We are a start-up selling optical surface measurement, and our first customers, materials labs and toolrooms, are waiting for units. They need a benchtop gantry profilometer that scans a sample without touching it, and a portable scanner for surfaces too large to bring in. We expect to sell 60 pairs a year.

The sensors are fixed. The bench machine takes a line sensor (barrel 50 mm across, 426 mm long, 1.6 kg), with room beside it for a microscope later. The portable takes a point pen (27 mm across, 243 mm long, 0.25 kg). The line sensor's fibre may not bend tighter than 50 mm. The spectrometer and computer stand apart. Customers' fixtures bolt down with M4 on a 25 mm grid.

The machines work in clean rooms and workshops, where grit falls off samples. An operator must be able to stop motion with either hand.

The maker is a small machining and sheet-metal shop. It has no foundry, its mill cannot take the largest plates, and its tumbler takes only small parts.

| Need | Target |
|---|---|
| Bench scan | 150 × 200 mm at 40 mm/s |
| Position reading, bench | 0.2 µm or finer |
| Table height error over the scan | 10 µm at most |
| Sample | 23 kg, centred; 100 mm free under the lens |
| Powered focus, bench | 50 mm at 5 mm/s |
| Lens driven onto a sample | 60 N at most |
| Power lost or a setting released | no sensor drops |
| Bench machine's space, with power supply | 800 wide, 900 deep, 900 high |
| Mass | bench 80 kg, carried by four; portable 8 kg |
| Electrical input, bench | 24 V, 150 W |
| Portable scan | 25 × 25 mm at 20 mm/s, angle settable over 80° |
| Parts cost per pair, without optics | €12,000 |

---

## Small forces, small errors

The sample weighs 226 N. With about 8 kg of slides it makes 31 kg in motion, and reaching 40 mm/s in 0.1 s takes 31 × 0.4 = 12 N. Force is therefore easy. The difficult part is the path from sample to sensor, where every bend shows up as a false height.

## Move the sample, keep the portal still

A moving gantry would carry only the light head. It would also drag the fibre along on every scan line, and would have to stay square across a 508 mm opening. I fix the portal and move the sample. The price is depth: a 150 mm plate with 200 mm of travel sweeps 350 mm, which a 620 mm base can hold.

A granite base 100 mm thick would weigh 0.6 × 0.62 × 0.1 × 2,700 = 100 kg, over the limit by itself. A 20 mm aluminium floor plate carries the X bed and both uprights instead. The uprights are 46 mm thick, 160 mm deep at the foot and 70 mm at the top. Deck and panels carry neither slide nor sensor.

## Which axis lies underneath

Two bellows beside a 92 mm strip keep most grit off the slides. The opening is 304 mm wide, so each bellows has (304 − 92)/2 = 106 mm at mid-travel. The 150 mm axis leaves 31 mm at its end, and a closed bellows needs 26. The 200 mm axis would leave 6. So X, the short axis, lies below, and Y runs along the strip. The sample plate stands on a pedestal whose legs pass through slots in the strip, over neither rail nor scale of Y.

Travel plus table length is 296 mm on both axes. One screw, one rail length and one set of brackets therefore serve both, which helps the cost.

## Screw drive and guides

A belt on a 40 mm-a-turn pulley would move 40/25,600 = 1.6 µm per microstep, too coarse. A 10 × 2 mm ball screw gives 0.08 µm, and 40 mm/s at 1,200 rpm. At that speed I count on a third of the 42 mm stepper's 0.42 N m: 2π × 0.14 × 0.9/0.002 = 396 N, against 12 N plus friction and bellows. A stalled motor pushes 1,190 N; the screw is rated at 2.4 kN, and the coupling at 1 N m. A bearing pair at the motor end takes the thrust. The far bearing can slide 0.3 mm as the screw warms.

The worst X carriage, with Y at its end, carries about 226/4 + 226 × 100/320 + its share of the slides = 150 N, against 4.61 kN. A scale with a 0.1 µm read head reports each axis.

## Height in two steps

One motor axis for the whole height would need longer rails and a longer screw on the bridge. Height changes once per sample, so the bridge is set by hand over 104 mm and clamped to its two rails. The motor only does the 50 mm of focus.

A gas spring of 115 to 132 N balances 117 N of bridge and head. I use one spring, at the left. It sits about 250 mm from the weight, so the carriages resist 30 N m, or 30/0.092/2 = 163 N each, against 5.35 kN.

Focus has a lead screw of 1 mm lead. At 20% efficiency it locks itself, where a ball screw would need a brake. At half torque it lifts 2π × 0.21 × 0.2/0.001 = 264 N; the head weighs 48 N.

## When the lens meets the sample

Those 264 N would break the 60 N limit. So the Z table isn't bolted to its nut: it hangs in slots on two shoulder screws. If the lens lands, the table stays and the nut runs on, with only the head's weight on the lens. From the top of the 50 mm stroke the nut can run 51 mm before a tube round the screw stops it, and the slots give it 52. With shorter slots or no tube, a controller fault could put a stalled motor's 2π × 0.42 × 0.2/0.001 = 528 N on a sample or finger. The tube is turned from ABS and glued to the end block. It passes 2.5 mm from the lower limit switch, which senses any metal at 5 mm and would always read as tripped beside an aluminium one. On the tube's 101 mm², the 528 N make only about 5 N/mm². With bridge and focus at their lowest, the lens would lie 43 mm below the bare plate's face. A limiter block ends the bridge's travel there, because 8 mm more would bring the head against its upper buffer. The controller stops the axis when scale and motor angle part by 0.05 mm.

In transport the loose-hanging head could jump on its nut. The controller therefore needs a setting, not written yet, that drives the focus slowly 2 mm past its top, beyond the limit switch, where the nut holds the head against the upper buffer.

The sensor sits in a split clamp 56 mm high. A collar on its barrel rests on the clamp, so that it can't slip through when the clamp is slack. Beside the clamp, 38 mm of the sensor plate's 112 mm width is free for a microscope. Its view of the sample is still missed: the cover's bottom needs an opening, whose size and place depend on the microscope to be chosen, and the model doesn't have one yet.

## The portable scanner

Two 20 mm side frames stand 130 mm apart on four rods. Feet on two edges let it stand with the pen level or pointing down. The head swivels through 90°. A spring-loaded lining drags on it with 265 × 0.35 × 0.042 = 3.9 N m, against the head's 2.3 N m, so it stays put when the clamp knobs are slack.

Two equal crossed slides give the scan. With the pen level, the first lifts about 22 N; its 28 mm motor gives 2π × 0.02 × 0.3/0.001 = 38 N at 20 mm/s. The slides count steps and have no scales, which saves money and room.

## Sixty pairs without casting patterns

Castings would need patterns, and their rail seats would be milled anyway. Most load-bearing pieces are milled from 6061 plate, with rail seats and shoulder cut in one clamping. Dowels and diamond pins locate the X and Z beds and the uprights. The floor plate is too wide for the mill: it is routed, and its threads follow in a jig. The skins are laser-cut 5052, bent where needed. The outer ones don't fit the tumbler, so their edges are brushed before powder coating.

## Power and moving leads

A desktop supply of 24 V and 160 W keeps mains and heat out of the machine. Each bench motor carries its own driver board, so one trunk cable reaches each axis. The Y trunk bends on every scan line; it is a flat cable 1.5 mm thick, rolling at a radius of 21 mm. A stop button on each side, 205 mm behind the front edge, cuts the motor supply and the drivers' enable line.

## Assembly and service

The uprights go first onto the bare floor plate, since their screws come from below. Then come feet and controller, the X and Y slides, and the bridge. The gas spring goes in fully extended, with the bridge clamped at the top. Skins, sample plate, head and rear panel follow. Later, the rear cover lifts off above the controller, and four thumb knobs free the head's cover.

## Check against the brief

- **Bench scan:** met, 150 × 200 mm at 40 mm/s.
- **Position reading:** met, 0.1 µm. Accuracy is to be tested.
- **Table height error:** not shown. Alone between its feet, the floor plate sags 226 × 515³/(48 × 69,000 × 392,000) = 0.024 mm under the sample. How much of that reaches the reading, with the side plates' help, must be worked out; above 10 µm the plate needs ribs. To be tested, with 23 kg at both ends of Y.
- **Sample:** met. At the top of bridge and focus, 111 mm is free under the lens. The plate has 5 × 5 M4 holes on the fixtures' grid; with only four, on a 100 mm square, a smaller fixture would need an adapter. Its own four screws stand between them, on a 25 mm square.
- **Powered focus:** met, 50 mm at 5 mm/s.
- **Lens on a sample:** 48 N wherever in the 50 mm stroke the lens touches, even if the controller doesn't stop the motor. To be tested. X and Y could still drive a tall sample sideways into the lens with 1,190 N; the controller must limit their force.
- **No sensor drops:** met for focus, line sensor and swivel. It is also met for the portable's slides: at 30% efficiency their screws lock themselves, and a 15 N brake holds the 5 N on the pen's hand focus. The bridge is still open: at its top it is 2 N heavier than its spring, and may creep down about 12 mm, or further if the spring is weak. A stronger one must be chosen, with its maker's tolerance counted in. Met for the pen too: pointing down, a bare pen would slide out of its own clamp when the knob is slack, so a split collar on its barrel lies against either end of the clamp, and it can slide out neither way.
- **Bench space:** met: 690 mm over the handles, 801 mm deep with the supply behind, 775 mm high when raised.
- **Mass:** I budgeted 62 kg and 5.5 kg. The pair with its supply now adds up to about 74 kg, about 10% over budget, which keeps the bench machine inside its 80 kg. The portable's share must be added up against its 8 kg; both to be weighed. Two handles on each side suit four carriers.
- **Electrical input:** to be tested. I estimate 1.7 A at most for each of the three drivers, 122 W together, which leaves 28 W for the rest.
- **Portable:** met for 25 × 25 mm and 90°. The speed is to be tested, since the portable's controller isn't designed yet. Without scales, lost steps go unseen.
- **Fibre:** laid out at 50 mm or more; to be tested through the head's travel.
- **Cost:** not costed; the parts must be priced against the €12,000 before release. Shared drives, the hand-set bridge and the absence of casting patterns serve it.

Some weak spots lie outside the table. Fitness for clean rooms is unproven: the buyer must name the class, and shed particles be measured. Grit can fall through the strip's slots, 1 mm from the Y rails; they need brushes or lips. Stopping with either hand is missed on the portable: the model has no stop button there, and the portable's controller, once designed, must bring one within reach of either hand. A later microscope adds weight that the gas spring doesn't balance, and above 1.2 kg it would break the 60 N limit. It will need a new spring, and a weight below that.

design.py (build123d, millimetres) builds the pieces and their assembly, and ends with product, the parts list, where each made piece names the folder of its shop programs. Its other words: bodies: what moves as one, the first standing still; joins: how the copies of a body hold; joints: a tree, each at 0 in the pose drawn; couples: gears, screws, belts and cables; followers: pushed along until they touch; cables: drawn only; order: each copy with the way it comes from, and how far; show: about six seconds of the product at work; beside: lies by the product; slings: cloth or cord fast to two bodies; carries: the load of its use; yearly: how many are made in a year; spec: the ratings, loads, sizes and flows of such a product; drives: what moves each axis; tools: tool points with their payload; unit: two parts of one bought reducer or screw. Part 1 of 5:

FILE: design.py
"""Benchtop gantry profilometer with a chromatic line sensor, and the portable scanner that stands beside it.

Sample chain: floor plate, X slide, Y slide, sample plate. Sensor chain: portal, hand-set bridge, Z slide, sensor.
The origin lies on the bench, under the sensor's axis.
"""

import math
from collections import defaultdict
from typing import NamedTuple

from build123d import *


# ---------------------------------------------------------------- sizes

LEAD_IN = 0.5  # chamfer at the mouth of every seat
SLIP = 0.05  # play of a pilot, off the shaft
PRESS = 0.02  # a pin's hole is reamed so much under size in the piece that keeps the pin
CUTTER_R = 6.5  # inside corners of pockets
SHEET, BEND_R = 2, 2  # skins
EDGE_BREAK = 0.3  # brushed off the cut edges of the outer skins before they are coated

# Base
BASE_W, FRONT_Y = 600, -265
REAR_Y = 355
FOOT_H, FOOT_D, FOOT_STUD = 15, 50, 20
FEET = [(x, y) for x in (-235, 235) for y in (-190, 325)]
FLOOR_T, SIDE_T, DECK_T = 20, 6, 3
FLOOR_Z = FOOT_H + FLOOR_T
DECK_Z = 150
UNDER_DECK = DECK_Z - DECK_T
INSIDE_W = BASE_W - 2 * SIDE_T
SLOPE = 60  # run and rise of the 45 degree front
PANEL_SET_BACK, FLANGE = 1, 20
PANEL_GAP = 0.3  # beside each skin
PORTAL_Y = 195  # front face of the uprights
TONGUE_W, TONGUE_Y = 456, 212  # the deck's tongue between the uprights
DECK_OPENING = (300, 280)
FRONT_TONGUE, FRONT_TONGUE_X = (40, 100), 200  # of the front panel's foot, long enough to be screwed down from above
LEDGE_Y = (172, 230)  # a strip under the deck's tongue, on which the rear cover lies
REAR_LIP_Y, REAR_LIP_Z, REAR_KNEE_Y, REAR_FALL = TONGUE_Y + PANEL_GAP, UNDER_DECK + SHEET, 234, 10  # the rear cover falls away behind the deck
REAR_PANEL_Y, REAR_PANEL_TOP, REAR_SCREW_Z = REAR_Y - SHEET, 124.2, 113.5  # the panel under its eaves
REAR_VENTS, REAR_VENT_PITCH, REAR_VENT = 19, 8, (44, 3)
HANDLE_L, HANDLE_OUT, HANDLE_H, HANDLE_BAR, HANDLE_LEG = 116, 45, 22, 10, 16
HANDLE_Y, HANDLE_Z, HANDLE_R, HANDLE_EDGE = -172, 50, 14, 3
REAR_HANDLE_Y, REAR_HANDLE_Z = 275, 75  # a second pair on the uprights, behind the centre of mass
FRAME_W, FRAME_H, FRAME_T = 314, 18, 5  # the blue frame
FRAME_INSIDE = FRAME_W - 2 * FRAME_T
PLEATS, BELLOWS_H, BELLOWS_END = 15, 17, 1

# Keypad, in the plane of the slope
WINDOW, KEYPAD_PLATE = (131, 56), (152, 68)
KEYPAD_STUDS = (142, 44)
KEY_D, KEY_PLAY, KEY_PROUD, KEY_RIM_D = 16, 0.3, 0.5, 18
ARROWS_X, KEY_STEP, Z_KEYS_X, KNOB_X = -32, 16, 43, 11
KEYS = [(ARROWS_X + x, y) for x, y in ((-KEY_STEP, 0), (KEY_STEP, 0), (0, -KEY_STEP), (0, KEY_STEP))] + [(Z_KEYS_X, -KEY_STEP), (Z_KEYS_X, KEY_STEP)]
KNOB_D, KNOB_H, KNOB_ANGLE, KNOB_SWEEP = 17, 15, 20, 300
BADGE, BADGE_X, BADGE_T = (28, 28), 254, 1.5
KEYPAD_BOARD, KEYPAD_BOARD_T, KEYPAD_GAP = (152, 60), 2, 10
SWITCH_W, SWITCH_H, SWITCH_CASE_H, SWITCH_TRAVEL, PLUNGER_D = 6, 5, 3.5, 0.25, 3.5  # tact switch 6 x 6 x 5
KEY_FLOAT, KEY_STROKE, KEY_CUP_D, KEY_PAD = 0.4, 0.6, 15.5, (6, 1.5)  # room behind the plate and over the board, cup and rubber pad
KEY_RIM_H = KEYPAD_GAP - KEY_STROKE
KEY_CUP_L, KEY_GROOVE_W, KEY_GROOVE_L = 1.2, SWITCH_W + 0.3, SWITCH_H + KEY_PAD[1] - KEY_STROKE
KEYPAD_SOCKET = (-62, 0)

# The speed potentiometer, from its data sheet
PCB_POTENTIOMETER_W = 9.5  # body width
PCB_POTENTIOMETER_FRONT = 10  # panel's back above the board
PCB_POTENTIOMETER_BUSH = 7  # bush thread, major diameter
PCB_POTENTIOMETER_BUSH_L = 5  # bush length from the panel's back
PCB_POTENTIOMETER_SHAFT = 6  # shaft diameter
PCB_POTENTIOMETER_LEN = 15  # shaft's end from the panel's back
PCB_POTENTIOMETER_FLATS = [[4.5, 7]]  # flat on a D shaft: thickness left, length
PCB_POTENTIOMETER_SPLINES = []  # teeth round a splined, split shaft
PCB_POTENTIOMETER_PIN_Y = 7.5  # pins from the shaft's axis
PCB_POTENTIOMETER_PIN = 2.5  # pin spacing
PCB_POTENTIOMETER_PEG = 9.6  # distance between the two holding lugs, level with the shaft
PCB_POTENTIOMETER_PANEL = 1.6  # panel thickness for which the nut is drawn
POT_PINS, POT_PIN_D = [(KNOB_X + k * PCB_POTENTIOMETER_PIN, -PCB_POTENTIOMETER_PIN_Y) for k in (-1, 0, 1)], 1.1
POT_LUGS, POT_SLOT = [(KNOB_X + k * PCB_POTENTIOMETER_PEG / 2, 0) for k in (-1, 1)], (2.2, 1.3)


class Slide(NamedTuple):
    """The sizes in which the three motor slides differ. Local x runs toward the motor from mid-travel, z up from the bed's underside."""

    name: str
    travel: float
    pose: float  # the table's place as drawn
    table: float  # length of what rides on the carriages
    width: float
    rail_y: float
    rail_length: float
    carriage_x: float
    lead: float

    @property
    def half(self):
        """From mid-travel to the faces that carry the buffers."""
        return (self.travel + self.table) / 2 + OVERRUN + BUFFER_H

    @property
    def range(self):
        return [-self.travel / 2 - self.pose, self.travel / 2 - self.pose]


# Motor slides
X = Slide("X", travel=150, pose=0, table=146, width=200, rail_y=80, rail_length=300, carriage_x=48, lead=2)  # its carriages' screws lie on both sides of the Y rails
Y = Slide("Y", travel=200, pose=-25, table=96, width=X.table, rail_y=48, rail_length=300, carriage_x=26, lead=2)
Z = Slide("Z", travel=50, pose=-10, table=124, width=108, rail_y=38, rail_length=180, carriage_x=40, lead=1)
OVERRUN, BUFFER_H, BUFFER_D, BUFFER_STUD, BUFFER_RISE = 1, 8, 8, 5, 19
BED_FLOOR, RAIL_SEAT, SHOULDER_H, BED_TAIL = 6, 28, 3, 15
CHANNEL = (-28, 22)  # the brackets lie against its +y wall, the leads run along the other
BED_POCKET = (32, 68)  # across the X bed, each side of the channel
SCREW_Z, TABLE_T = 30, 12
Y_TABLE_W = 132
BRACKET_L, BRACKET_W, BRACKET_H, BRACKET_BASE, BEARING_WALL, MOTOR_WALL = 65, 44, 48, 5, 20, 8
TOE_L, TOE_BOLT_X = 18, -13  # the bracket is screwed down on both sides of the wall that takes the thrust, the end block through its toe and its wall
ACCESS_D, THROAT_D = 6.5, 17
CAP, CAP_T, CAP_SPIGOT, CAP_GAP = (40, 24), 5, 2, 0.8
SPACER_D, SPACER_L = 11.5, CAP_T + CAP_SPIGOT
END_BLOCK_T, FLOAT = 12, 0.3  # the floating bearing has this much room before its shoulder
NUT_BLOCK_X, NUT_BLOCK_W, NUT_BLOCK_DROP = (-20, 10), 36, 12
LIFT_OFF, LIFT_RELIEF = 52, 1.5  # Z's table only hangs on its nut block, which can run on by so much, more than its stop allows
NUT_STOP = (20, 23, Z.half - Z.travel / 2 + NUT_BLOCK_X[0] - OVERRUN)  # tube round Z's screw: bore, which passes the floating bearing, outside and length
HANGER = (5, 16, 4, 8, 9, 4)  # ISO 7379 shoulder screw: shoulder and its length, thread and its length, head and its height
RIBBON, TRUNK_RIBBON, RIBBON_Y = (3.2, 0.8), (18, 1.5), -20  # high-flex flat cables of read head and Y trunk; the lane in which the first rolls
SCALE_Y, SCALE_W, SCALE_T, READ_HEAD = 25.5, 6, 1, (30, 9, 14)
LIMIT_SWITCH, LIMIT_LEAD, LIMIT_SLOT = (18, 30, 10), 3, 5  # it trips about LIMIT_LEAD before the nut reaches its middle, and is set in its slots
DRIVER_BOARD, BOARD_T, DRIVER_GAP = (64, 42), 1.6, 5
DRIVER_SOCKETS = {"trunk": (27, 0), "motor": (-27, 15), "scale": (-27, 4.5), "near limit": (-27, -5), "far limit": (-27, -14)}


class Rail(NamedTuple):
    """Catalogue sizes of a profile rail and its carriage."""

    width: float
    height: float
    pitch: float
    hole: float
    sink_d: float
    sink: float
    top: float  # of the carriage
    gap: float
    carriage: tuple  # length, steel length, width
    holes: list
    thread: float
    deep: float


class Motor(NamedTuple):
    """Catalogue sizes of a stepper motor."""

    side: float
    length: float
    pitch: float
    thread: float
    deep: float
    corner: float


def grid(dx, dy, x=0, y=0):
    return [(x + i * dx / 2, y + j * dy / 2) for i in ((-1, 1) if dx else (0,)) for j in ((-1, 1) if dy else (0,))]


MINI_15 = Rail(15, 10, 40, 3.5, 6, 4.5, 16, 4, (42, 27, 32), grid(20, 25), 3, 4)
MINI_9 = Rail(9, 6.5, 20, 3.5, 6, 3.5, 10, 2, (40, 30, 20), grid(16, 15), 3, 3)
LOW_15 = Rail(15, 12.5, 60, 4.5, 7.5, 5.3, 24, 4.5, (40, 23, 34), grid(0, 26), 4, 6)
NEMA_17 = Motor(42.3, 40, 31, 3, 4.5, 4.5)
NEMA_11 = Motor(28, 32, 23, 2.5, 2.5, 2.5)
PILOT_D, PILOT_H, MOTOR_SHAFT_D, MOTOR_SHAFT_L = 22, 2, 5, 24  # both NEMA sizes have the 22 mm pilot
SCREW_D, JOURNAL_D, JOURNAL_L, JOURNAL_THREAD, STUB_D, STUB_L = 10, 8, 35, 10, 6, 9
NUT_D, NUT_L, NUT_FLANGE_D, NUT_FLANGE_T, NUT_FLATS, NUT_PCD = 18, 28, 35, 5, 22, 27
FIXED_BEARING, FLOATING_BEARING = (8, 12.5, 22, 7), (6, 10.2, 19, 6)  # 708 and 626: bore, inner ring, outside, width
LOCKNUT = (14, 6.5, 18)  # across flats, height, across corners
COUPLING_D, COUPLING_L = 19, 24
TABLE_Z = RAIL_SEAT + MINI_15.top

# Between the bellows
STRIP_W, STRIP_H, STRIP_FLOOR, STRIP_RIM, STRIP_LIFT = 92, 16, 4, 2, 1
STRIP_L = FRAME_INSIDE - 2
ARM_REACH, ARM_BOSS, ARM_W, ARM_RELIEF, ARM_T = 37, 18, 30, 4, 12  # the strip cover's two arms
LEG_Y, LEG_T, PEDESTAL_L, PEDESTAL_W, PEDESTAL_SLAB = 34.5, 8, 44, 96, 17  # 30 from the blue frame at the ends of travel
PEDESTAL_TOP = (58, 8)  # its flange keeps a finger's 25 from the frame's edge
LEG_SLOT_W, LEG_SLOT_SPARE = LEG_T + 1.5, 8  # beyond the travel, more than a buffer can give
PLATE_W, PLATE_T, PLATE_Z, PLATE_SCREWS = 150, 15, 186, 25
SAMPLE_HOLES = [(x, y) for x in range(-50, 51, 25) for y in range(-50, 51, 25)]  # M4, on the 25 mm breadboard grid; the plate's own screws stand between them

# Portal and bridge
UPRIGHT_W, UPRIGHT_D, PORTAL_TOP = 46, 70, 522
UPRIGHT_HEEL, UPRIGHT_KNEE = 95, 265  # heights at which the rear edge starts and ends its slope
UPRIGHT_BREAK = 0.5  # the four corners of the outline
UPRIGHT_X = (BASE_W - UPRIGHT_W) / 2
CLEAR_W = BASE_W - 2 * UPRIGHT_W
BAR_H, BAR_T, BAR_Z = 50, 20, (277, 497)
END_PLATE, END_PLATE_T, END_PLATE_PITCH = (58, 44), 5, 26
BRIDGE_RAIL_L, BRIDGE_RAIL_Z = 270, 383
BRIDGE, BRIDGE_T, BRIDGE_Z, BRIDGE_CORNER = (602, 136), 16, 397, 6
BRIDGE_BACK = PORTAL_Y - LOW_15.top
BRIDGE_CARRIAGE_PITCH, BRIDGE_TRAVEL = 92, 104
CLAMP, CLAMP_GAP, CLAMP_PLAY, LEVER_HEIGHT, LEVER_STUD = (24, 34), 2, 0.1, 9, 12
LEVER_L, LEVER_ANGLES = 45, (-95, 8)  # left and right, from upright
LIMITER, LIMITER_T = (48, 8), 10  # block between two screw heads that ends the bridge's travel
RAIL_STOP, RAIL_STOP_T = (22, 20, 18), 5
SPRING_X, SPRING_TOP_Z, SPRING_FOOT_Z, SPRING_TUBE = -240, 470, 52, (15, 245)
SPRING_L = SPRING_TOP_Z - SPRING_FOOT_Z + BRIDGE_TRAVEL // 2  # fully out with the bridge on its top stop
SPRING_BLOCK, SPRING_BLOCK_T, BALL_RISE = (32, 28), 20, 9

# Head
HEAD_X, HEAD_Z = 30, 431  # middle of the Z table
COVER_W, COVER_FRONT, COVER_BOTTOM, COVER_TOP, COVER_R = 116, -40, -124, 257, 8
COVER_BACK, COVER_SHELF = 150, 95  # rear edges of the sides and of the bottom flange
COVER_INSIDE = COVER_W - 2 * SHEET
COVER_BAR_T, TOP_BAR_H, VENT_BAR_H, VENT_BAR_Z = 10, 20, 10, 101
COVER_SCREW_PITCH, TOP_SCREW_Z = 94, (240, 248)
VENT_SLOTS, VENT_PITCH, VENT_W, VENT_Z, VENT_SHORT = 25, 4, 2, (99, 128), 8
SENSOR_D, SENSOR_L, SENSOR_TIP_Z, SENSOR_NOSE, SENSOR_RING = 50, 426, 225, (34, 18), (59, 67)
FIBRE_HEIGHT = 410  # above the sensor's tip
RING_D, RING_H, RING_EAR, RING_BACK, SLIT = 66, 56, (48, 20), 48, 1.5  # the sensor's clamp
COLLAR_D, COLLAR_H, COLLAR_EAR, COLLAR_PIN = 62, 12, 14, (33, 6)
COVER_NOTCH = (-24, RING_H + COLLAR_H + 2)  # in the left cover: where it starts, and its height
SENSOR_PLATE_T, CHEEK_T, CHEEK_WEB, CHEEK_WINDOW = 10, 10, 26, 62
GUARD_Y, GUARD_H, GUARD_T, GUARD_POCKET = (-36, COVER_BACK), 114, 10, (174, 74, 7)
THUMB_Y, THUMB_PITCH, THUMB_D, THUMB_H = 55, 84, 26, 20
LONG_THUMB_STUD, THUMB_STUD = 20, 10  # through the guard, and through the cover alone

# Electrics
SUPPLY, SUPPLY_AT = (175, 72, 35), (-60, 500)  # a desktop unit on the bench behind, so that its heat and the mains stay out of the measuring frame
CONTROLLER, CONTROLLER_AT, CONTROLLER_GAP = (160, 100), (-110, 270), 8
CONTROLLER_HOLES = [(x, y) for x in (-75, 0, 75) for y in (-45, 45)]
CONTROLLER_SOCKETS = {"keypad": (-55, -42), "X": (-18, -42), "Y": (18, -42), "Z": (52, -42), "supply": (74, 28), "left stop": (-73, -8), "right stop": (74, -15), "USB": (-38, 42), "trigger": (-16, 42), "accessory": (-73, 22)}
REAR_ROW_Z = 79
REAR_SOCKETS = {"USB socket": (-155, 16), "Trigger socket": (-120, 12), "Supply socket": (110, 16), "Power switch": (150, 16), "Fibre socket": (238, 12)}  # x, thread
STOP_Y, STOP_Z, STOP_THREAD = -60, 100, 16  # a stop button in each side, under either hand of the operator
EARTH_AT, EARTH_TAG_T, EARTH_WASHER_T = (140, 270), 0.8, 0.5
DSUB_AT, DSUB_CUT, DSUB_POSTS, DSUB_MATED = (-238, 128), (20.5, 11.4), 25, 6.5  # D-sub shell E, rear mount; mated flange to flange, IEC 60807

# Portable scanner. Its own frame: x along the pen, y across from the near side frame, z up
PORTABLE_AT, PORTABLE_TURN = (540, -250), -55
SIDE_FRAME_T, SIDE_FRAME_PITCH, SIDE_FRAME_EDGE = 20, 150, 2
PAD_D, PAD_H, PAD_STUD = 20, 18, 6  # rubber feet
LOWER_PADS, FRONT_PADS, PAD_FACE_X = (0, -168), (32, 254), 11
SWIVEL_X, SWIVEL_Z, SWIVEL_BOSS_R, SWIVEL_RANGE = -36, 187, 33, (-42, 48)
FRAME_LEG = [(11, 44), (-2, 145), (11, 243)]  # the hollow edge between the front feet
FRAME_HORN = [(11, 268), (-3, 268), (-22, 216)]
FRAME_THROAT = [(-34, 155), (-26, 48)]
FRAME_ARCH = [(-100, 60), (-170, 43)]
FRAME_HANDLE = [(-178, 150), (-168, 240), (-168, 261), (-181, 261), (-206, 145)]
FRAME_SOLE = [(-185, PAD_H), (-156, PAD_H), (-85, 31), (-14, PAD_H)]
RODS, ROD_D = [(1, 240), (-10, 127), (-16, 47), (-150, 37)], 10
DISC_D, DISC_T, TUBE_D, TUBE_FLAT = 100, 8, 38, 17
BUSH = (12, 14, 20, 1)  # bore, outside, flange, flange thickness
LOCK_KNOBS, LOBE_R, FLANGE_LOBE_R, LOBE_H = grid(0, 54, 22), 17, 25, 11
LOCK_HUB, FLANGE_HUB = 2, 8
LOCK_STUD, FLANGE_STUD = 32, 20  # the first with its 2 mm brass tip
STOP_PIN_R, STOP_PIN_D, STOP_PIN_L, END_FLOAT = 42, 6, 12, 0.3
DRAG_PAD, DRAG_SPRING, DRAG_SPRINGS, DRAG_FITTED = (10, 4), (10, 5.2, 0.5, 0.75), 5, 3  # friction pad; DIN 2093 A 10: outside, inside, thick, free height
FAR_FLANGE, FAR_FLANGE_SUNK, FAR_KNOB_R = (60, 38), 6, 24
SCAN_Y, SCAN_W, SCAN_TRAVEL = 92, 108, 25  # the two like slides
SCAN_OVERRUN = 2  # from each end of the travel to the stop; the limit switch trips within it
BLUE_FACE_X, BLUE_T, BLUE_TOP, BLUE_PAD = -57, 7, 254, (100, 16)
SCAN_BED_H, SCAN_FLOOR, SCAN_SEAT, SCAN_CHANNEL_W, SCAN_GROOVE_W = 29, 5, 20, 34, 22
SCAN_RAIL_Y, SCAN_RAIL_L, SCAN_SCREW_Z, SCAN_SCREW, SCAN_TABLE_T = 36, 80, 15, (6, 82), 8
SCAN_NUT, SCAN_PLATE, SCAN_PLATE_T, SCAN_HOLES = 16, (50, 28), 4, (96, 84)
SCAN_SWITCH, SCAN_SWITCH_EYE, SCAN_SWITCH_Y, SCAN_LEAD_HOLE = (20, 8, 8), -8, 12.8, (15.5, 8.5)  # size, sensing spot, place; the leads' way through the motor plate
SWITCH_LEAD_D, GROMMET_D = 2.5, 4.5
SCAN_EDGE_THREADS = grid(12, 0)  # two M4 for accessories, in the end of each table
SCAN_TABLE_Z = SCAN_SEAT + MINI_9.top
SCAN_H = SCAN_TABLE_Z + SCAN_TABLE_T
PEN_BRACKET_T, PEN_BRACKET_R, PEN_BRACKET_Z, SHELF, SHELF_T = 6, 4, (SWIVEL_Z - SCAN_W / 2, 237, 262), (68, 32), 8
SHELF_RELIEF = (54, 2.5)  # length and depth under its free end, which comes down over the first slide's bed
FOCUS_TRAVEL, FOCUS_W, FOCUS_BASE_H, FOCUS_H, FOCUS_L, FOCUS_TONGUE = 30, 30, 7, 31, 48, (10, 14, 14.5)
FOCUS_KNOB_Z, VERNIER = 18, (24, 6, 0.5)
PINION_D, RACK_W, FOCUS_PIN_Y, FOCUS_LOCK_Z = 6, 4, 4.5, 12.5
PEN_D, PEN_L, PEN_RISE, PEN_TIP = 27, 243, 18.5, 77
LEAD_D, TIE_OUT = 5, 34  # the two leads; the tie on the first, from its motor's axis
PLUG_R, PLUG_TAILS = 11, [(-185, 335), (-110, 378)]  # of the two motor leads, lying on the bench
PEN_CLAMP_Y, PEN_CLAMP_H, PEN_KNOB_Y, PEN_KNOB = (-25, 17), 37, -19, (38, 10)
PEN_COLLAR_D, PEN_COLLAR_H, PEN_COLLAR_EAR = 35, 8, (25.5, 6)  # the ears' reach from the pen's axis, and the thickness of each


# ---------------------------------------------------------------- frames of the links

def frame(origin, normal, across=None):
    """A place whose z points along normal, and whose x along across."""
    return Plane(origin, x_dir=across or ((0, 1, 0) if abs(normal[0]) == 1 else (1, 0, 0)), z_dir=normal).location


def spots(where, points):
    return [where * Pos(*point) for point in points]


EAST, WEST, BACK, FRONT, UP, DOWN = (1, 0, 0), (-1, 0, 0), (0, 1, 0), (0, -1, 0), (0, 0, 1), (0, 0, -1)
HERE = Location()
SIDES = (-1, 1)

FLOOR = Pos(0, 0, FLOOR_Z)
DECK = Pos(0, 0, UNDER_DECK)
SIDE_PLATES = [Pos(side * (BASE_W - SIDE_T) / 2, 0, FLOOR_Z) for side in SIDES]
HANDLES = [frame((side * BASE_W / 2, HANDLE_Y, HANDLE_Z), UP, (side, 0, 0)) for side in SIDES]
REAR_HANDLES = {side: frame((side * BASE_W / 2, REAR_HANDLE_Y, REAR_HANDLE_Z), UP, (side, 0, 0)) for side in SIDES}
STOP_BUTTONS = {side: frame((side * BASE_W / 2, STOP_Y, STOP_Z), (side, 0, 0)) for side in SIDES}
PANEL_Y = FRONT_Y + PANEL_SET_BACK
PANEL_RUN = SLOPE + PANEL_SET_BACK
KEYPAD = frame((0, PANEL_Y + PANEL_RUN / 2, UNDER_DECK - PANEL_RUN / 2), (0, -1, 1))
KEYPAD_BACK = -2 * SHEET  # behind panel and keypad plate
REAR_WALL = frame((0, REAR_PANEL_Y, REAR_ROW_Z), BACK)
SUPPLY_PLUG = REAR_WALL * frame((REAR_SOCKETS["Supply socket"][0], 0, 50), DOWN)
FRAME_SIDES = [frame((side * (FRAME_W - FRAME_T) / 2, 0, DECK_Z), UP, BACK) for side in SIDES]
FRAME_ENDS = [Pos(0, side * (FRAME_W - FRAME_T) / 2, DECK_Z) for side in SIDES]

BEDS = {
    X: frame((0, 0, FLOOR_Z), UP, WEST),
    Y: frame((0, 0, FLOOR_Z + TABLE_Z), UP, BACK),
    Z: frame((HEAD_X, BRIDGE_BACK - BRIDGE_T, HEAD_Z - Z.pose), FRONT, UP),
}
TABLES = {slide: bed * Pos(slide.pose, 0, TABLE_Z) for slide, bed in BEDS.items()}
BRACKETS = {slide: bed * Pos(slide.half, 0, SCREW_Z) for slide, bed in BEDS.items()}
END_BLOCKS = {slide: bed * Pos(-slide.half, 0, SCREW_Z) * Rot(0, 0, 180) for slide, bed in BEDS.items()}
NUT_BLOCKS = {slide: bed * Pos(slide.pose, 0, SCREW_Z) for slide, bed in BEDS.items()}
ALONG = frame((0, 0, 0), EAST)  # turns a round part's z into a slide's x
MOTOR_FACE = frame((BRACKET_L, 0, 0), WEST, FRONT)  # on the bracket
DRIVER_FACE = frame((BRACKET_L + NEMA_17.length + DRIVER_GAP, 0, 0), EAST)
DRIVERS = {slide: bracket * DRIVER_FACE * Rot(0, 0, -90 * (slide is Z)) for slide, bracket in BRACKETS.items()}  # Z's trunk leaves backward, clear of the fibre

ARMS = [block * Pos(0, 0, BRACKET_H / 2) for block in (BRACKETS[Y], END_BLOCKS[Y])]
STRIP = frame((0, 0, DECK_Z + STRIP_LIFT), UP, BACK)
ARM_H = STRIP.position.Z - ARMS[0].position.Z
PEDESTAL = TABLES[Y] * Pos(0, 0, TABLE_T)
PEDESTAL_H = PLATE_Z - PEDESTAL.position.Z
PLATE = PEDESTAL * Pos(0, 0, PEDESTAL_H)

UPRIGHTS = {side: Pos(side * UPRIGHT_X, PORTAL_Y, FLOOR_Z) for side in SIDES}
BAR_Y = PORTAL_Y + UPRIGHT_D - BAR_T / 2
BARS = [Pos(0, BAR_Y, z) for z in BAR_Z]
END_PLATES = {(z, side): frame((side * CLEAR_W / 2, BAR_Y, z), (-side, 0, 0)) for z in BAR_Z for side in SIDES}
BRIDGE_RAILS = {side: frame((side * UPRIGHT_X, PORTAL_Y, BRIDGE_RAIL_Z), FRONT, UP) for side in SIDES}
BRIDGE_PLATE = frame((0, BRIDGE_BACK, BRIDGE_Z), FRONT)
CLAMPS = {side: frame((side * UPRIGHT_X, PORTAL_Y, BRIDGE_Z), FRONT, (0, 0, -side)) for side in SIDES}
LIMITER_AT = frame((CLEAR_W / 2, BRIDGE_BACK + 1.5, BRIDGE_Z), WEST)
RAIL_STOP_AT = frame((UPRIGHT_X, PORTAL_Y, BRIDGE_RAIL_Z - BRIDGE_RAIL_L / 2), FRONT)
SPRING_TOP = frame((SPRING_X, BRIDGE_BACK + SPRING_BLOCK_T, SPRING_TOP_Z), BACK, WEST)
SPRING_FOOT = frame((SPRING_X, BRIDGE_BACK + SPRING_BLOCK_T, SPRING_FOOT_Z), BACK, WEST)

HEAD = Pos(HEAD_X, 0, HEAD_Z)
Z_TABLE_FRONT = BRIDGE_BACK - BRIDGE_T - TABLE_Z - TABLE_T
CHEEK_L = Z_TABLE_FRONT - RING_D / 2 - SENSOR_PLATE_T
CHEEKS = [HEAD * Pos(side * (COVER_INSIDE - CHEEK_T) / 2, Z_TABLE_FRONT, 0) for side in SIDES]
SENSOR_PLATE = HEAD * Pos(0, RING_D / 2, 0)
RING = Pos(0, 0, HEAD_Z - COLLAR_H / 2)
COLLAR = RING * Pos(0, 0, (RING_H + COLLAR_H) / 2)
GUARD = HEAD * frame((-COVER_W / 2, 0, 0), WEST)
TOP_BAR = HEAD * frame((0, COVER_FRONT + SHEET, COVER_TOP - SHEET - TOP_BAR_H / 2), FRONT)
VENT_BAR = HEAD * frame((0, COVER_FRONT + SHEET, VENT_BAR_Z), FRONT)
COVER_FACE = HEAD * frame((0, COVER_FRONT + SHEET, 0), FRONT)

PORTABLE = Location((*PORTABLE_AT, 0), (0, 0, PORTABLE_TURN))
NEAR_FRAME = PORTABLE * frame((0, SIDE_FRAME_T, 0), FRONT)
FAR_FRAME = PORTABLE * frame((0, SIDE_FRAME_PITCH + SIDE_FRAME_T, 0), FRONT)
ROD_L = SIDE_FRAME_PITCH - SIDE_FRAME_T


def on_swivel(y):
    """A place on the swivel's axis, its z toward the near frame."""
    return PORTABLE * frame((SWIVEL_X, y, SWIVEL_Z), FRONT)


FIXED_DISC = on_swivel(SIDE_FRAME_T + DISC_T)
DRAG = FIXED_DISC * frame((STOP_PIN_R, 0, -BUSH[3] - END_FLOAT), UP)  # on the swivel disc's face
TUBE_Y = SIDE_FRAME_T + 2 * DISC_T + BUSH[3] + END_FLOAT  # as locked, against the far bush
FAR_FLANGE_Y = SIDE_FRAME_PITCH + FAR_FLANGE_SUNK
TUBE_L = FAR_FLANGE_Y - DISC_T - BUSH[3] - TUBE_Y
TUBE = on_swivel(TUBE_Y)
FAR_FLANGE_AT = on_swivel(FAR_FLANGE_Y)
SCAN_BEDS = [PORTABLE * frame((BLUE_FACE_X - BLUE_T - k * SCAN_H, SCAN_Y, SWIVEL_Z), WEST, way) for k, way in enumerate((DOWN, BACK))]
BLUE_PAD_H = SWIVEL_X - TUBE_FLAT - BLUE_FACE_X
PEN_BRACKET_X = BLUE_FACE_X - BLUE_T - 2 * SCAN_H
PEN_BRACKET = PORTABLE * frame((PEN_BRACKET_X, SCAN_Y, SWIVEL_Z), EAST)
FOCUS = PORTABLE * Pos(PEN_BRACKET_X + SHELF[0] / 2, SCAN_Y, PEN_BRACKET_Z[2])
PEN_CLAMP = FOCUS * Pos(0, 0, FOCUS_H)
LEAD_ROOTS = [bed * frame((SCAN_W / 2 + SCAN_PLATE_T + NEMA_11.length - 6, 0, SCAN_SCREW_Z), EAST) for bed in SCAN_BEDS]
LEAD_TIE = LEAD_ROOTS[0] * frame((-TIE_OUT, 0, 0), WEST, UP)
PLUGS = [PORTABLE * frame((*tail, PLUG_R), WEST) for tail in PLUG_TAILS]


# ---------------------------------------------------------------- screw patterns
# All screws of the motor slides and of the portable's slides go in with medium thread locker.

class Thread(NamedTuple):
    pitch: float
    clear: float  # ISO 273, medium
    sink: float  # counterbore
    head: float  # ISO 4762
    key: float


THREADS = {
    2.5: Thread(0.45, 2.9, 5, 4.5, 2),
    3: Thread(0.5, 3.4, 6.5, 5.5, 2.5),
    4: Thread(0.7, 4.5, 8, 7, 3),
    5: Thread(0.8, 5.5, 10, 8.5, 4),
    6: Thread(1, 6.6, 11, 10, 5),
    8: Thread(1.25, 9, 15, 13, 6),
    10: Thread(1.5, 11, 18, 16, 8),
}
STANDARDS = {"Cap": "ISO4762", "Countersunk": "ISO10642", "Button": "ISO7380"}
COUNTERSINK = 2.24  # head diameter of ISO 10642, in thread diameters
CLINCH_HOLE = 4.2


class Bolts(NamedTuple):
    """Like screws in one joint. Their places lie on the joint's face, z toward the heads, which bear at z = grip."""

    head: str
    d: float
    length: float
    grip: float
    at: list

    def on(self, *places):
        return self._replace(at=[place * spot for place in places for spot in self.at])

    def within(self, place):
        return self.on(place.inverse())


def rail_holes(rail, length):
    count = int((length - rail.width) // rail.pitch) + 1
    return [((k - (count - 1) / 2) * rail.pitch, 0) for k in range(count)]


def rail_bolts(rail, length, screw_length, *places):
    return Bolts("Cap", rail.thread, screw_length, rail.height - rail.sink, spots(HERE, rail_holes(rail, length))).on(*places)


def motor_holes(motor):
    return spots(HERE, grid(motor.pitch, motor.pitch))


# Base
SIDE_BOLTS = {side: Bolts("Button", 4, 16, SIDE_T, spots(frame((side * INSIDE_W / 2, 0, FLOOR_Z - FLOOR_T / 2), (side, 0, 0)), [(y, 0) for y in (-235, -100, 35, 170)])) for side in SIDES}
HANDLE_BOLTS = Bolts("Cap", 6, 16, SIDE_T, spots(frame((0, 0, 0), WEST), grid(HANDLE_L - HANDLE_LEG, 0)))
REAR_HANDLE_BOLTS = HANDLE_BOLTS._replace(length=50, grip=40)
FRONT_FOOT_BOLTS = Bolts("Cap", 4, 10, SHEET, spots(FLOOR, grid(2 * FRONT_TONGUE_X, 0, y=PANEL_Y + FRONT_TONGUE[1] - 8)))
REAR_FOOT_BOLTS = Bolts("Cap", 4, 10, SHEET, spots(FLOOR, [(x, REAR_PANEL_Y - 12) for x in (-195, 0, 195)]))
EAVES_BOLTS = Bolts("Button", 3, 6, SHEET, spots(frame((0, REAR_PANEL_Y, REAR_SCREW_Z), BACK), [(x, 0) for x in (-235, 0, 235)]))
DECK_SIDE_BOLTS = {side: Bolts("Button", 3, 10, DECK_T, spots(DECK, [(side * (BASE_W - SIDE_T) / 2, y) for y in (-154, -13, 128)])) for side in SIDES}
DECK_FRONT_BOLTS = Bolts("Button", 3, 8, DECK_T, spots(DECK, [(x, PANEL_Y + PANEL_RUN + FLANGE / 2) for x in (-255, 0, 255)]))  # clear of the bend
DECK_REAR_BOLTS = Bolts("Button", 3, 8, DECK_T, spots(DECK, grid(384, 0, y=183)))
LID_BOLTS = Bolts("Button", 3, 6, SHEET, spots(DECK, grid(384, 0, y=222)))
FRAME_BOLTS = Bolts("Cap", 2.5, 10, DECK_T, spots(frame((0, 0, 0), DOWN), grid(220, 0)))
KEYPAD_POSTS = spots(KEYPAD, grid(*KEYPAD_STUDS))
KEYPAD_BOLTS = Bolts("Cap", 3, 5, KEYPAD_BOARD_T, [post * frame((0, 0, KEYPAD_BACK - KEYPAD_GAP), DOWN) for post in KEYPAD_POSTS])
CONTROLLER_POSTS = spots(FLOOR * Pos(*CONTROLLER_AT), CONTROLLER_HOLES)
CONTROLLER_BOLTS = Bolts("Cap", 3, 6, BOARD_T, [post * Pos(0, 0, CONTROLLER_GAP) for post in CONTROLLER_POSTS])
EARTH_BOLT = Bolts("Cap", 4, 10, EARTH_WASHER_T + EARTH_TAG_T, spots(FLOOR, [EARTH_AT]))
CLIPPED = {"Cable clip": 5, "Trunk clip": 6.5}  # diameter of the cable that each P-clip holds
P_CLIP_NYLON_W = 10  # width of the band
P_CLIP_NYLON_T = 1.2  # thickness of the band
P_CLIP_NYLON_BEND = 1  # inner radius of the upper leg's bend
P_CLIP_NYLON_HOLE = 4.4  # screw hole
P_CLIP_NYLON_HX = 10.5  # from the cable's axis to the screw
P_CLIP_NYLON_END = 15.5  # from the cable's axis to the legs' end
CLIP_BOLT = Bolts("Button", 4, 8, 2 * P_CLIP_NYLON_T + 0.2, [HERE])
RIBBON_CLAMP_X = 15  # from the flat trunk's middle to its clamp's screw

# Motor slides; patterns without a slide's name lie in the frame of the piece that all three share
RAILS = {s: spots(BEDS[s] * Pos(0, 0, RAIL_SEAT), grid(0, 2 * s.rail_y)) for s in BEDS}
CARRIAGES = {s: spots(BEDS[s] * Pos(0, 0, RAIL_SEAT), grid(2 * s.carriage_x, 2 * s.rail_y, s.pose)) for s in BEDS}
RAIL_BOLTS = {s: rail_bolts(MINI_15, s.rail_length, 12, *RAILS[s]) for s in BEDS}
CARRIAGE_BOLTS = {s: Bolts("Cap", 3, 10, 6.5, spots(Pos(0, 0, MINI_15.top), MINI_15.holes)).on(*CARRIAGES[s]) for s in BEDS}
TOE_BOLTS = Bolts("Cap", 4, 10, BRACKET_BASE, spots(Pos(0, 0, -BRACKET_H / 2), grid(0, 32, TOE_BOLT_X)))
BRACKET_BOLTS = TOE_BOLTS._replace(at=TOE_BOLTS.at + spots(Pos(0, 0, -BRACKET_H / 2), grid(22, 32, (BEARING_WALL + BRACKET_L - MOTOR_WALL) / 2)))
CAP_BOLTS = Bolts("Cap", 3, 12, CAP_T, spots(frame((0, 0, 0), WEST), grid(32, 0)))
MOTOR_BOLTS = Bolts("Cap", 3, 12, MOTOR_WALL, motor_holes(NEMA_17)).on(MOTOR_FACE)
DRIVER_BOLTS = Bolts("Cap", 3, 5, BOARD_T, motor_holes(NEMA_17)).on(DRIVER_FACE)
END_BLOCK_BOLTS = Bolts("Cap", 4, 30, 24.5, spots(Pos(0, 0, -BRACKET_H / 2), grid(0, 32, END_BLOCK_T / 2)))
BUFFER_SEAT = frame((0, 0, BUFFER_RISE), WEST)
NUT_FACE = frame((NUT_BLOCK_X[1], 0, 0), EAST)
NUT_HOLES = [(NUT_PCD / 2 * math.cos(math.radians(a)), NUT_PCD / 2 * math.sin(math.radians(a))) for a in (30, 150, 210, 330)]
NUT_BOLTS = Bolts("Cap", 4, 12, NUT_FLANGE_T, spots(NUT_FACE, NUT_HOLES))
NUT_BLOCK_BOLTS = Bolts("Cap", 4, 16, BED_FLOOR, spots(Pos(0, 0, TABLE_Z - SCREW_Z), grid(0, 26, -5)))  # so high that Z's slots fit its table
SADDLE_PINS = spots(TABLES[X] * frame((0, X.rail_y + MINI_15.carriage[2] / 2 + 3, 0), DOWN), grid(2 * X.carriage_x, 0))  # the reference carriages lie against them
READ_HEADS = {s: TABLES[s] * Pos(0, SCALE_Y, 0) for s in BEDS}
READ_HEAD_BOLTS = Bolts("Cap", 3, 10, BED_FLOOR, spots(HERE, grid(20, 0)))
LIMITS = {s: spots(BEDS[s] * Pos(0, 0, BED_FLOOR), [(NUT_BLOCK_X[0] - s.travel / 2 - LIMIT_LEAD, 0), (NUT_BLOCK_X[1] + NUT_FLANGE_T + s.travel / 2 + LIMIT_LEAD, 0)]) for s in BEDS}
LIMIT_BOLTS = Bolts("Cap", 3, 10, 5, spots(HERE, grid(0, 20)))
X_BED_BOLTS = Bolts("Cap", 6, 16, BED_FLOOR, spots(BEDS[X], grid(0, sum(BED_POCKET), -140) + grid(0, sum(BED_POCKET), 30) + grid(0, sum(BED_POCKET), 200)))
Z_BED_BOLTS = Bolts("Cap", 5, 16, BED_FLOOR, spots(BEDS[Z], grid(0, 26, -72) + grid(0, 26, 12)))
BED_DOWELS = {X: spots(BEDS[X], [(x, sum(BED_POCKET) / 2) for x in (-110, 170)]), Y: [], Z: spots(BEDS[Z], [(-64, 0), (12, 0)])}
DOWEL_D, DOWEL_L = 6, 16
DIAMOND_D, DIAMOND_LAND, DIAMOND_FLANK = 5.97, 1, 30  # head of the second pin of each pair: it goes into its 6 H7 hole with the pitch 0.09 off
DIAMOND_SHANK, DIAMOND_COLLAR, DIAMOND_HEAD, DIAMOND_SINK = 7, (10, 2), 6, (10.5, 2.2)  # its collar lies in a counterbore, shut in by the piece that it locates
ARM_BOLTS = Bolts("Cap", 3, 16, 8.5, spots(HERE, grid(0, 14, END_BLOCK_T / 2)))
STRIP_BOLTS = Bolts("Countersunk", 3, 10, STRIP_FLOOR, spots(Pos(ARM_BOSS / 2 - ARM_REACH, 0, ARM_H), grid(0, 16)))
PEDESTAL_BOLTS = Bolts("Cap", 4, 55, 46, spots(HERE, grid(16, 2 * LEG_Y)))
PLATE_BOLTS = Bolts("Cap", 4, 16, 8, spots(HERE, grid(PLATE_SCREWS, PLATE_SCREWS)))

# Portal, bridge and head
UPRIGHT_BOLTS = Bolts("Cap", 8, 25, 11, spots(frame((0, 80, 0), DOWN), grid(22, 124)))
UPRIGHT_DOWELS = spots(Pos(0, 80, 0), grid(0, 70))
BAR_BOLTS = Bolts("Countersunk", 5, 16, END_PLATE_T, spots(frame((0, 0, END_PLATE_T), DOWN), grid(0, END_PLATE_PITCH)))
END_PLATE_BOLTS = Bolts("Cap", 6, 16, END_PLATE_T, spots(HERE, grid(0, END_PLATE_PITCH, -35)))
BRIDGE_RAIL_BOLTS = {side: rail_bolts(LOW_15, BRIDGE_RAIL_L, 16, BRIDGE_RAILS[side]) for side in SIDES}
BRIDGE_CARRIAGES = [spot for side in SIDES for spot in spots(BRIDGE_RAILS[side], grid(BRIDGE_CARRIAGE_PITCH, 0, BRIDGE_Z - BRIDGE_RAIL_Z))]
BRIDGE_BOLTS = Bolts("Cap", 4, 16, 11, spots(Pos(0, 0, LOW_15.top), LOW_15.holes)).on(*BRIDGE_CARRIAGES)
CLAMP_BOLTS = Bolts("Cap", 4, 16, 10, spots(Pos(0, 0, LOW_15.top), grid(0, 20)))
LEVER_SEAT = frame((0, LOW_15.width / 2 + LEVER_STUD, LEVER_HEIGHT), BACK)
LIMITER_BOLTS = Bolts("Cap", 4, 16, LIMITER_T, spots(HERE, grid(12, 0, LIMITER[0] - 12)))
BRIDGE_STOPS = Bolts("Cap", 6, 8, 0, spots(frame(((CLEAR_W - LIMITER_T) / 2, BRIDGE_BACK, BRIDGE_Z), BACK), grid(0, BRIDGE_TRAVEL + LIMITER[1] + THREADS[6].head)))
RAIL_STOP_BOLT = Bolts("Cap", 4, 12, RAIL_STOP_T, spots(HERE, [(0, -13)]))
SPRING_TOP_BOLTS = Bolts("Cap", 4, 20, 11, spots(frame((0, -12, -SPRING_BLOCK_T), DOWN), grid(19, 0)))
SPRING_FOOT_BOLTS = Bolts("Cap", 5, 30, 22, spots(frame((0, FLOOR_Z - SPRING_FOOT_Z, -SPRING_BLOCK_T / 2), BACK), grid(19, 0)))
CHEEK_BOLTS = Bolts("Cap", 4, 35, CHEEK_WEB, spots(frame((0, 0, 0), FRONT), grid(0, 40)))
SENSOR_PLATE_BOLTS = Bolts("Cap", 4, 12, 5, spots(frame((0, -CHEEK_L, 0), FRONT), grid(0, 104)))
RING_BOLTS = Bolts("Cap", 4, 12, 5, spots(frame((0, RING_D / 2, 0), BACK), grid(36, 36)))
RING_DOWELS = spots(frame((33, RING_D / 2, 0), FRONT), grid(0, 40))
PINCH_BOLT = Bolts("Cap", 4, 20, SLIT + RING_EAR[1] / 2, [frame((RING_EAR[0] - 6, SLIT / 2, 0), FRONT)])
RING_PINCH_BOLTS = PINCH_BOLT.on(*(Pos(0, 0, side * 16) for side in SIDES))
COVER_FACE_BOLTS = Bolts("Button", 2.5, 8, SHEET, spots(COVER_FACE, [spot for z in (*TOP_SCREW_Z, VENT_BAR_Z) for spot in grid(COVER_SCREW_PITCH, 0, y=z)]))
COVER_SIDE_BOLTS = {side: Bolts("Button", 3, 6, SHEET, [HEAD * frame((side * COVER_INSIDE / 2, COVER_FRONT + SHEET + COVER_BAR_T / 2, z), (side, 0, 0)) for z in (TOP_SCREW_Z[0], VENT_BAR_Z)]) for side in SIDES}
THUMB_SEATS = {side: spots(HEAD * frame((side * COVER_INSIDE / 2, THUMB_Y, 0), (side, 0, 0)), grid(0, THUMB_PITCH)) for side in SIDES}

# Cable clips: the kind of each, the body that carries it, and its screw's place; the clip's eye lies toward its +x
CLIPS = {
    "floor": ("Ribbon clamp", "frame", FLOOR * frame((-55, 130, 0), UP, BACK)),
    "front": ("Cable clip", "frame", FLOOR * frame((-277, -80, 0), UP, WEST)),
    "side": ("Trunk clip", "frame", FLOOR * frame((-235, 80, 0), UP, WEST)),
    "saddle": ("Ribbon clamp", "X", BEDS[Y] * frame((130, 55, 0), DOWN, EAST)),
    "upright": ("Trunk clip", "frame", frame((CLEAR_W / 2, PORTAL_Y + 16, 178), WEST, FRONT)),
    "fibre": ("Cable clip", "frame", frame((CLEAR_W / 2, PORTAL_Y + 40, 136), WEST, FRONT)),
    "bridge": ("Trunk clip", "bridge", frame((60, BRIDGE_BACK, 410), BACK, DOWN)),
    "upper lead": ("Cable clip", "frame", FAR_FRAME * frame((-14, 94, 0), DOWN, FRONT)),
    "lower lead": ("Cable clip", "frame", FAR_FRAME * frame((-12, 72, 0), DOWN, FRONT)),
}
RIBBON_CLIPS = {s: (TABLES[s] * frame((0, RIBBON_Y, 0), DOWN), BEDS[s] * Pos(0, RIBBON_Y, BED_FLOOR)) for s in BEDS}  # under the table, and in the channel

# Portable
PAD_SEATS = [frame((x, PAD_H, SIDE_FRAME_T / 2), FRONT) for x in LOWER_PADS] + [frame((PAD_FACE_X, z, SIDE_FRAME_T / 2), EAST) for z in FRONT_PADS]
ROD_BOLTS = Bolts("Countersunk", 5, 30, SIDE_FRAME_T, [FAR_FRAME * frame((*rod, SIDE_FRAME_T), DOWN) for rod in RODS])
ROD_STUD_L = 20
FIXED_DISC_BOLTS = Bolts("Countersunk", 5, 25, SIDE_FRAME_T - 2, spots(Pos(0, 0, DISC_T), grid(44, 0)))
DISC_BOLTS = Bolts("Countersunk", 4, 16, DISC_T, spots(HERE, grid(0, 26)))
FAR_FLANGE_BOLT = Bolts("Countersunk", 5, 20, SIDE_FRAME_T - FAR_FLANGE_SUNK, [frame((-FAR_KNOB_R + 2, 0, 0), DOWN)])
BLUE_BOLTS = Bolts("Countersunk", 5, 20, BLUE_T + BLUE_PAD_H, spots(SCAN_BEDS[0] * Pos(0, 0, -BLUE_T - BLUE_PAD_H), grid(0, 70)))
SCAN_BED_BOLTS = Bolts("Cap", 3, 16, 9.5, spots(HERE, grid(*SCAN_HOLES)))
SCAN_RAILS = spots(Pos(0, 0, SCAN_SEAT), grid(0, 2 * SCAN_RAIL_Y))
SCAN_RAIL_BOLTS = rail_bolts(MINI_9, SCAN_RAIL_L, 8, *SCAN_RAILS)
SCAN_NUT_HOLES, SCAN_NUT_DEEP = grid(0, 10), 8
SCAN_TABLE_BOLTS = Bolts("Cap", 3, 6, 3.5, [spot for rail in SCAN_RAILS for spot in spots(rail * Pos(0, 0, MINI_9.top), MINI_9.holes)])  # the carriages' threads are only 3 deep
SCAN_NUT_BOLTS = Bolts("Cap", 3, 10, SCAN_TABLE_BOLTS.grip, spots(Pos(0, 0, SCAN_TABLE_Z), SCAN_NUT_HOLES))
SCAN_NUT_ROOM = SCAN_TRAVEL + 2 * SCAN_OVERRUN + SCAN_NUT  # between the stops, and between the switches' sensing spots
SCAN_STOPS = Bolts("Cap", 3, 4, 0, spots(Pos(0, 0, SCAN_FLOOR), grid(SCAN_NUT_ROOM + THREADS[3].head, 0)))
SCAN_SWITCHES = [Pos(side * SCAN_NUT_ROOM / 2 - SCAN_SWITCH_EYE, side * SCAN_SWITCH_Y, SCAN_FLOOR) for side in SIDES]
SCAN_SWITCH_BOLT = Bolts("Cap", 3, 12, SCAN_SWITCH[2], [Pos(3, 0, 0)])
SCAN_END = frame((SCAN_W / 2, 0, SCAN_SCREW_Z), EAST)
SCAN_PLATE_BOLTS = Bolts("Cap", 3, 10, SCAN_PLATE_T, spots(HERE, grid(42, 0)))
SCAN_GROMMETS = spots(Pos(0, SCAN_LEAD_HOLE[1] - SCAN_SCREW_Z, SCAN_PLATE_T), grid(2 * SCAN_LEAD_HOLE[0], 0))
SCAN_MOTOR_FACE = frame((0, 0, SCAN_PLATE_T), DOWN)  # on the motor plate
SCAN_MOTOR_BOLTS = Bolts("Cap", 2.5, 6, SCAN_PLATE_T, motor_holes(NEMA_11)).on(SCAN_MOTOR_FACE)
PEN_BRACKET_BOLTS = Bolts("Countersunk", 3, 12, PEN_BRACKET_T, spots(SCAN_BEDS[1] * Pos(0, 0, SCAN_H), grid(*SCAN_HOLES[::-1])))
SHELF_BOLTS = Bolts("Countersunk", 3, 12, PEN_BRACKET_T, spots(frame((-SHELF[0] / 2, 0, -SHELF_T / 2), WEST), grid(18, 0)))
FOCUS_BOLTS = Bolts("Countersunk", 3, 10, SHELF_T - SHELF_RELIEF[1], spots(frame((0, 0, 0), DOWN), grid(30, 0)))
PEN_CLAMP_BOLTS = Bolts("Button", 3, 8, 3, spots(HERE, grid(30, 0)))
PEN_COLLAR_BOLT = Bolts("Cap", 3, 12, SLIT + PEN_COLLAR_EAR[1], [frame((PEN_COLLAR_EAR[0] - 3.5, -SLIT / 2, 0), BACK)])


# ---------------------------------------------------------------- features, for use inside a BuildPart

RISING = (Align.CENTER, Align.CENTER, Align.MIN)
SINKING = (Align.CENTER, Align.CENTER, Align.MAX)


def local(place, locations):
    return [place.inverse() * location for location in locations]


def block(x, y, z, mode=Mode.ADD):
    """A block between two limits on each axis; one number is a width about zero."""
    limits = [(-span / 2, span / 2) if isinstance(span, (int, float)) else sorted(span) for span in (x, y, z)]
    with Locations(tuple(low for low, _ in limits)):
        Box(*(high - low for low, high in limits), align=Align.MIN, mode=mode)


def turned(*outline, mode=Mode.ADD):
    """A solid of revolution about z, from its outline in (radius, z)."""
    with BuildSketch(Plane.XZ) as section:
        Polygon(*outline, align=None)
    revolve(section.sketch, Axis.Z, mode=mode)


def bore(places, d, depth):
    with Locations(*places):
        Cylinder(d / 2, depth, align=SINKING, mode=Mode.SUBTRACT)


def seat(places, d, depth):
    """A bore of H7 with a lead-in."""
    bore(places, d, depth)
    with Locations(*places):
        Cone(d / 2, d / 2 + LEAD_IN, LEAD_IN, align=SINKING, mode=Mode.SUBTRACT)

def dowel_holes(places, depth, d=DOWEL_D):
    """Blind seats that end in the drill's point."""
    seat(places, d, depth)
    with Locations(*[place * Pos(0, 0, -depth) for place in places]):
        Cone(0, d / 2, 0.3 * d, align=SINKING, mode=Mode.SUBTRACT)


def pin_pair_holes(places, depth, holes=seat):
    """The press fits of a dowel and a diamond pin, with the counterbore for the second's collar."""
    first, second = places
    holes([first], depth=depth, d=DOWEL_D - PRESS)
    bore([second], *DIAMOND_SINK)
    holes([second * Pos(0, 0, -DIAMOND_SINK[1])], depth=depth - DIAMOND_SINK[1], d=DOWEL_D - PRESS)


def tapped(places, d, engaged):
    """Blind threads, two pitches longer than what enters them, over three pitches of core hole."""
    pitch = THREADS[d].pitch
    bore(places, d, engaged + 2 * pitch)
    bore(places, d - pitch, engaged + 5 * pitch)


def tap(bolts, through=None):
    """The threads of a joint; through is the thickness of a wall that they pass."""
    if through:
        bore(bolts.at, bolts.d, through)
    else:
        tapped(bolts.at, bolts.d, bolts.length - bolts.grip)


def clear(bolts, thickness=None):
    """The clearance holes of a joint, counterbored where the piece is thicker than the grip."""
    thread, sunk = THREADS[bolts.d], (thickness or bolts.grip) - bolts.grip
    heads = [spot * Pos(0, 0, bolts.grip) for spot in bolts.at]
    bore(heads, thread.clear, bolts.grip)
    if bolts.head == "Countersunk":
        rim = COUNTERSINK * bolts.d / 2
        with Locations(*heads):
            Cone(thread.clear / 2, rim, rim - thread.clear / 2, align=SINKING, mode=Mode.SUBTRACT)
    if sunk > 0:
        bore([head * Pos(0, 0, sunk) for head in heads], math.ceil(COUNTERSINK * bolts.d) if bolts.head == "Countersunk" else thread.sink, sunk)


def flipped(places):
    return [place * Rot(180, 0, 0) for place in places]


def skin_section(plane, corners, radius=BEND_R):
    """The section of a skin whose outside runs anticlockwise through the corners."""
    points = [Vector(*corner) for corner in corners]
    normals = [(b - a).normalized().rotate(Axis.Z, 90) for a, b in zip(points, points[1:])]
    inside = [point + (a + b) * SHEET / (1 + a.dot(b)) for point, a, b in zip(points, normals[:1] + normals, normals + normals[-1:])]
    with BuildSketch(plane) as section:
        with BuildLine():
            FilletPolyline(*points, radius=radius + SHEET)
            FilletPolyline(*inside, radius=radius)
            Line(points[0], inside[0])
            Line(points[-1], inside[-1])
        make_face()
    return section.sketch


def break_edges(skin, size, thickness=SHEET):
    """Chamfers both rims of a skin's outline, windows and slots. A size of 0 leaves them as cut."""
    def across(edge):
        return edge.geom_type == GeomType.LINE and abs(edge.length - thickness) < 1e-4

    if size:
        cuts = skin.faces().filter_by(lambda face: any(map(across, face.edges())))
        chamfer(cuts.edges().filter_by(lambda edge: not (across(edge) or edge.is_closed)), size)


# ---------------------------------------------------------------- base

def clips_on(*names):
    return CLIP_BOLT.on(*(CLIPS[name][2] for name in names))


def make_floor_plate():
    with BuildPart() as plate:
        with BuildSketch():
            with Locations((0, (PANEL_Y + REAR_Y) / 2)):
                Rectangle(INSIDE_W, REAR_Y - PANEL_Y)
            with Locations((0, (PORTAL_Y + REAR_Y) / 2)):
                Rectangle(BASE_W, REAR_Y - PORTAL_Y)
            with Locations(*grid(INSIDE_W, 0, y=PORTAL_Y - CUTTER_R)):  # reliefs, so that the side plates reach the uprights
                Circle(CUTTER_R, mode=Mode.SUBTRACT)
        extrude(amount=-FLOOR_T)
        bore(spots(HERE, FEET), 10, FLOOR_T)
        for bolts in (X_BED_BOLTS, *SIDE_BOLTS.values(), SPRING_FOOT_BOLTS.on(SPRING_FOOT), FRONT_FOOT_BOLTS, REAR_FOOT_BOLTS, EARTH_BOLT, clips_on("floor", "front", "side")):
            tap(bolts.within(FLOOR))
        tapped(local(FLOOR, CONTROLLER_POSTS), 3, 6)
        clear(UPRIGHT_BOLTS.on(*UPRIGHTS.values()).within(FLOOR), FLOOR_T)
        for pair in (BED_DOWELS[X], *([upright * dowel for dowel in UPRIGHT_DOWELS] for upright in UPRIGHTS.values())):
            pin_pair_holes(local(FLOOR, pair), DOWEL_L - BED_FLOOR + 2, dowel_holes)
    return plate.part


def make_side_plate(edge_break=EDGE_BREAK):
    top, bottom = UNDER_DECK - FLOOR_Z, -FLOOR_T
    with BuildPart() as plate:
        with BuildSketch(Plane.YZ) as outline:
            Polygon((FRONT_Y, bottom), (PORTAL_Y, bottom), (PORTAL_Y, top), (FRONT_Y + SLOPE, top), (FRONT_Y, top - SLOPE), align=None)
            fillet(outline.vertices().group_by(Axis.X)[0], BEND_R + SHEET)
        extrude(amount=SIDE_T / 2, both=True)
        clear(SIDE_BOLTS[1].within(SIDE_PLATES[1]))
        clear(HANDLE_BOLTS.on(HANDLES[1]).within(SIDE_PLATES[1]))
        bore(local(SIDE_PLATES[1], [STOP_BUTTONS[1]]), STOP_THREAD + 0.4, SIDE_T)
        tap(DECK_SIDE_BOLTS[1].within(SIDE_PLATES[1]))
        break_edges(plate, edge_break, SIDE_T)
    return plate.part


def make_handle():
    with BuildPart() as handle:
        with BuildSketch() as outline:
            Rectangle(HANDLE_OUT, HANDLE_L, align=(Align.MIN, Align.CENTER))
            fillet(outline.vertices().group_by(Axis.X)[-1], HANDLE_R)
            RectangleRounded(2 * (HANDLE_OUT - HANDLE_BAR), HANDLE_L - 2 * HANDLE_LEG, CUTTER_R + 2, mode=Mode.SUBTRACT)
        extrude(amount=HANDLE_H / 2, both=True)
        fillet([edge for edge in handle.edges() if abs(edge.center().Z) > HANDLE_H / 4 and edge.center().X > 1], HANDLE_EDGE)
        tap(HANDLE_BOLTS)
    return handle.part


FRONT_PANEL_SECTION = [(y, z - FLOOR_Z) for y, z in ((PANEL_Y + PANEL_RUN + FLANGE, UNDER_DECK), (PANEL_Y + PANEL_RUN, UNDER_DECK), (PANEL_Y, UNDER_DECK - PANEL_RUN), (PANEL_Y, FLOOR_Z), (PANEL_Y + FRONT_TONGUE[1], FLOOR_Z))]
REAR_EAVES_Z = REAR_LIP_Z - (REAR_Y - REAR_KNEE_Y) * math.tan(math.radians(REAR_FALL))
REAR_COVER_SECTION = [(y, z - FLOOR_Z) for y, z in ((REAR_Y, REAR_EAVES_Z - FLANGE), (REAR_Y, REAR_EAVES_Z), (REAR_KNEE_Y, REAR_LIP_Z), (REAR_LIP_Y, REAR_LIP_Z))]
REAR_PANEL_SECTION = [(REAR_PANEL_Y - FLANGE, 0), (REAR_PANEL_Y, 0), (REAR_PANEL_Y, REAR_PANEL_TOP - FLOOR_Z)]


def make_front_panel(edge_break=EDGE_BREAK):
    keypad = Plane(FLOOR.inverse() * KEYPAD)
    with BuildPart() as panel:
        extrude(skin_section(Plane.YZ, FRONT_PANEL_SECTION), INSIDE_W / 2 - PANEL_GAP, both=True)
        with BuildSketch(keypad):
            RectangleRounded(*WINDOW, 2)
            with Locations(*grid(*KEYPAD_STUDS)):
                Circle(3 / 2)
        extrude(amount=-SHEET, mode=Mode.SUBTRACT)
        with BuildSketch():  # the foot is a narrow flange with two tongues
            with Locations((0, PANEL_Y + FLANGE + FRONT_TONGUE[1] / 2)):
                with GridLocations(2 * FRONT_TONGUE_X, 0, 3, 1):
                    RectangleRounded(2 * FRONT_TONGUE_X - FRONT_TONGUE[0], FRONT_TONGUE[1], 3)
        extrude(amount=SHEET, mode=Mode.SUBTRACT)
        bore(local(FLOOR, DECK_FRONT_BOLTS.at), CLINCH_HOLE, SHEET)
        clear(FRONT_FOOT_BOLTS.within(FLOOR))
        break_edges(panel, edge_break)
    return panel.part
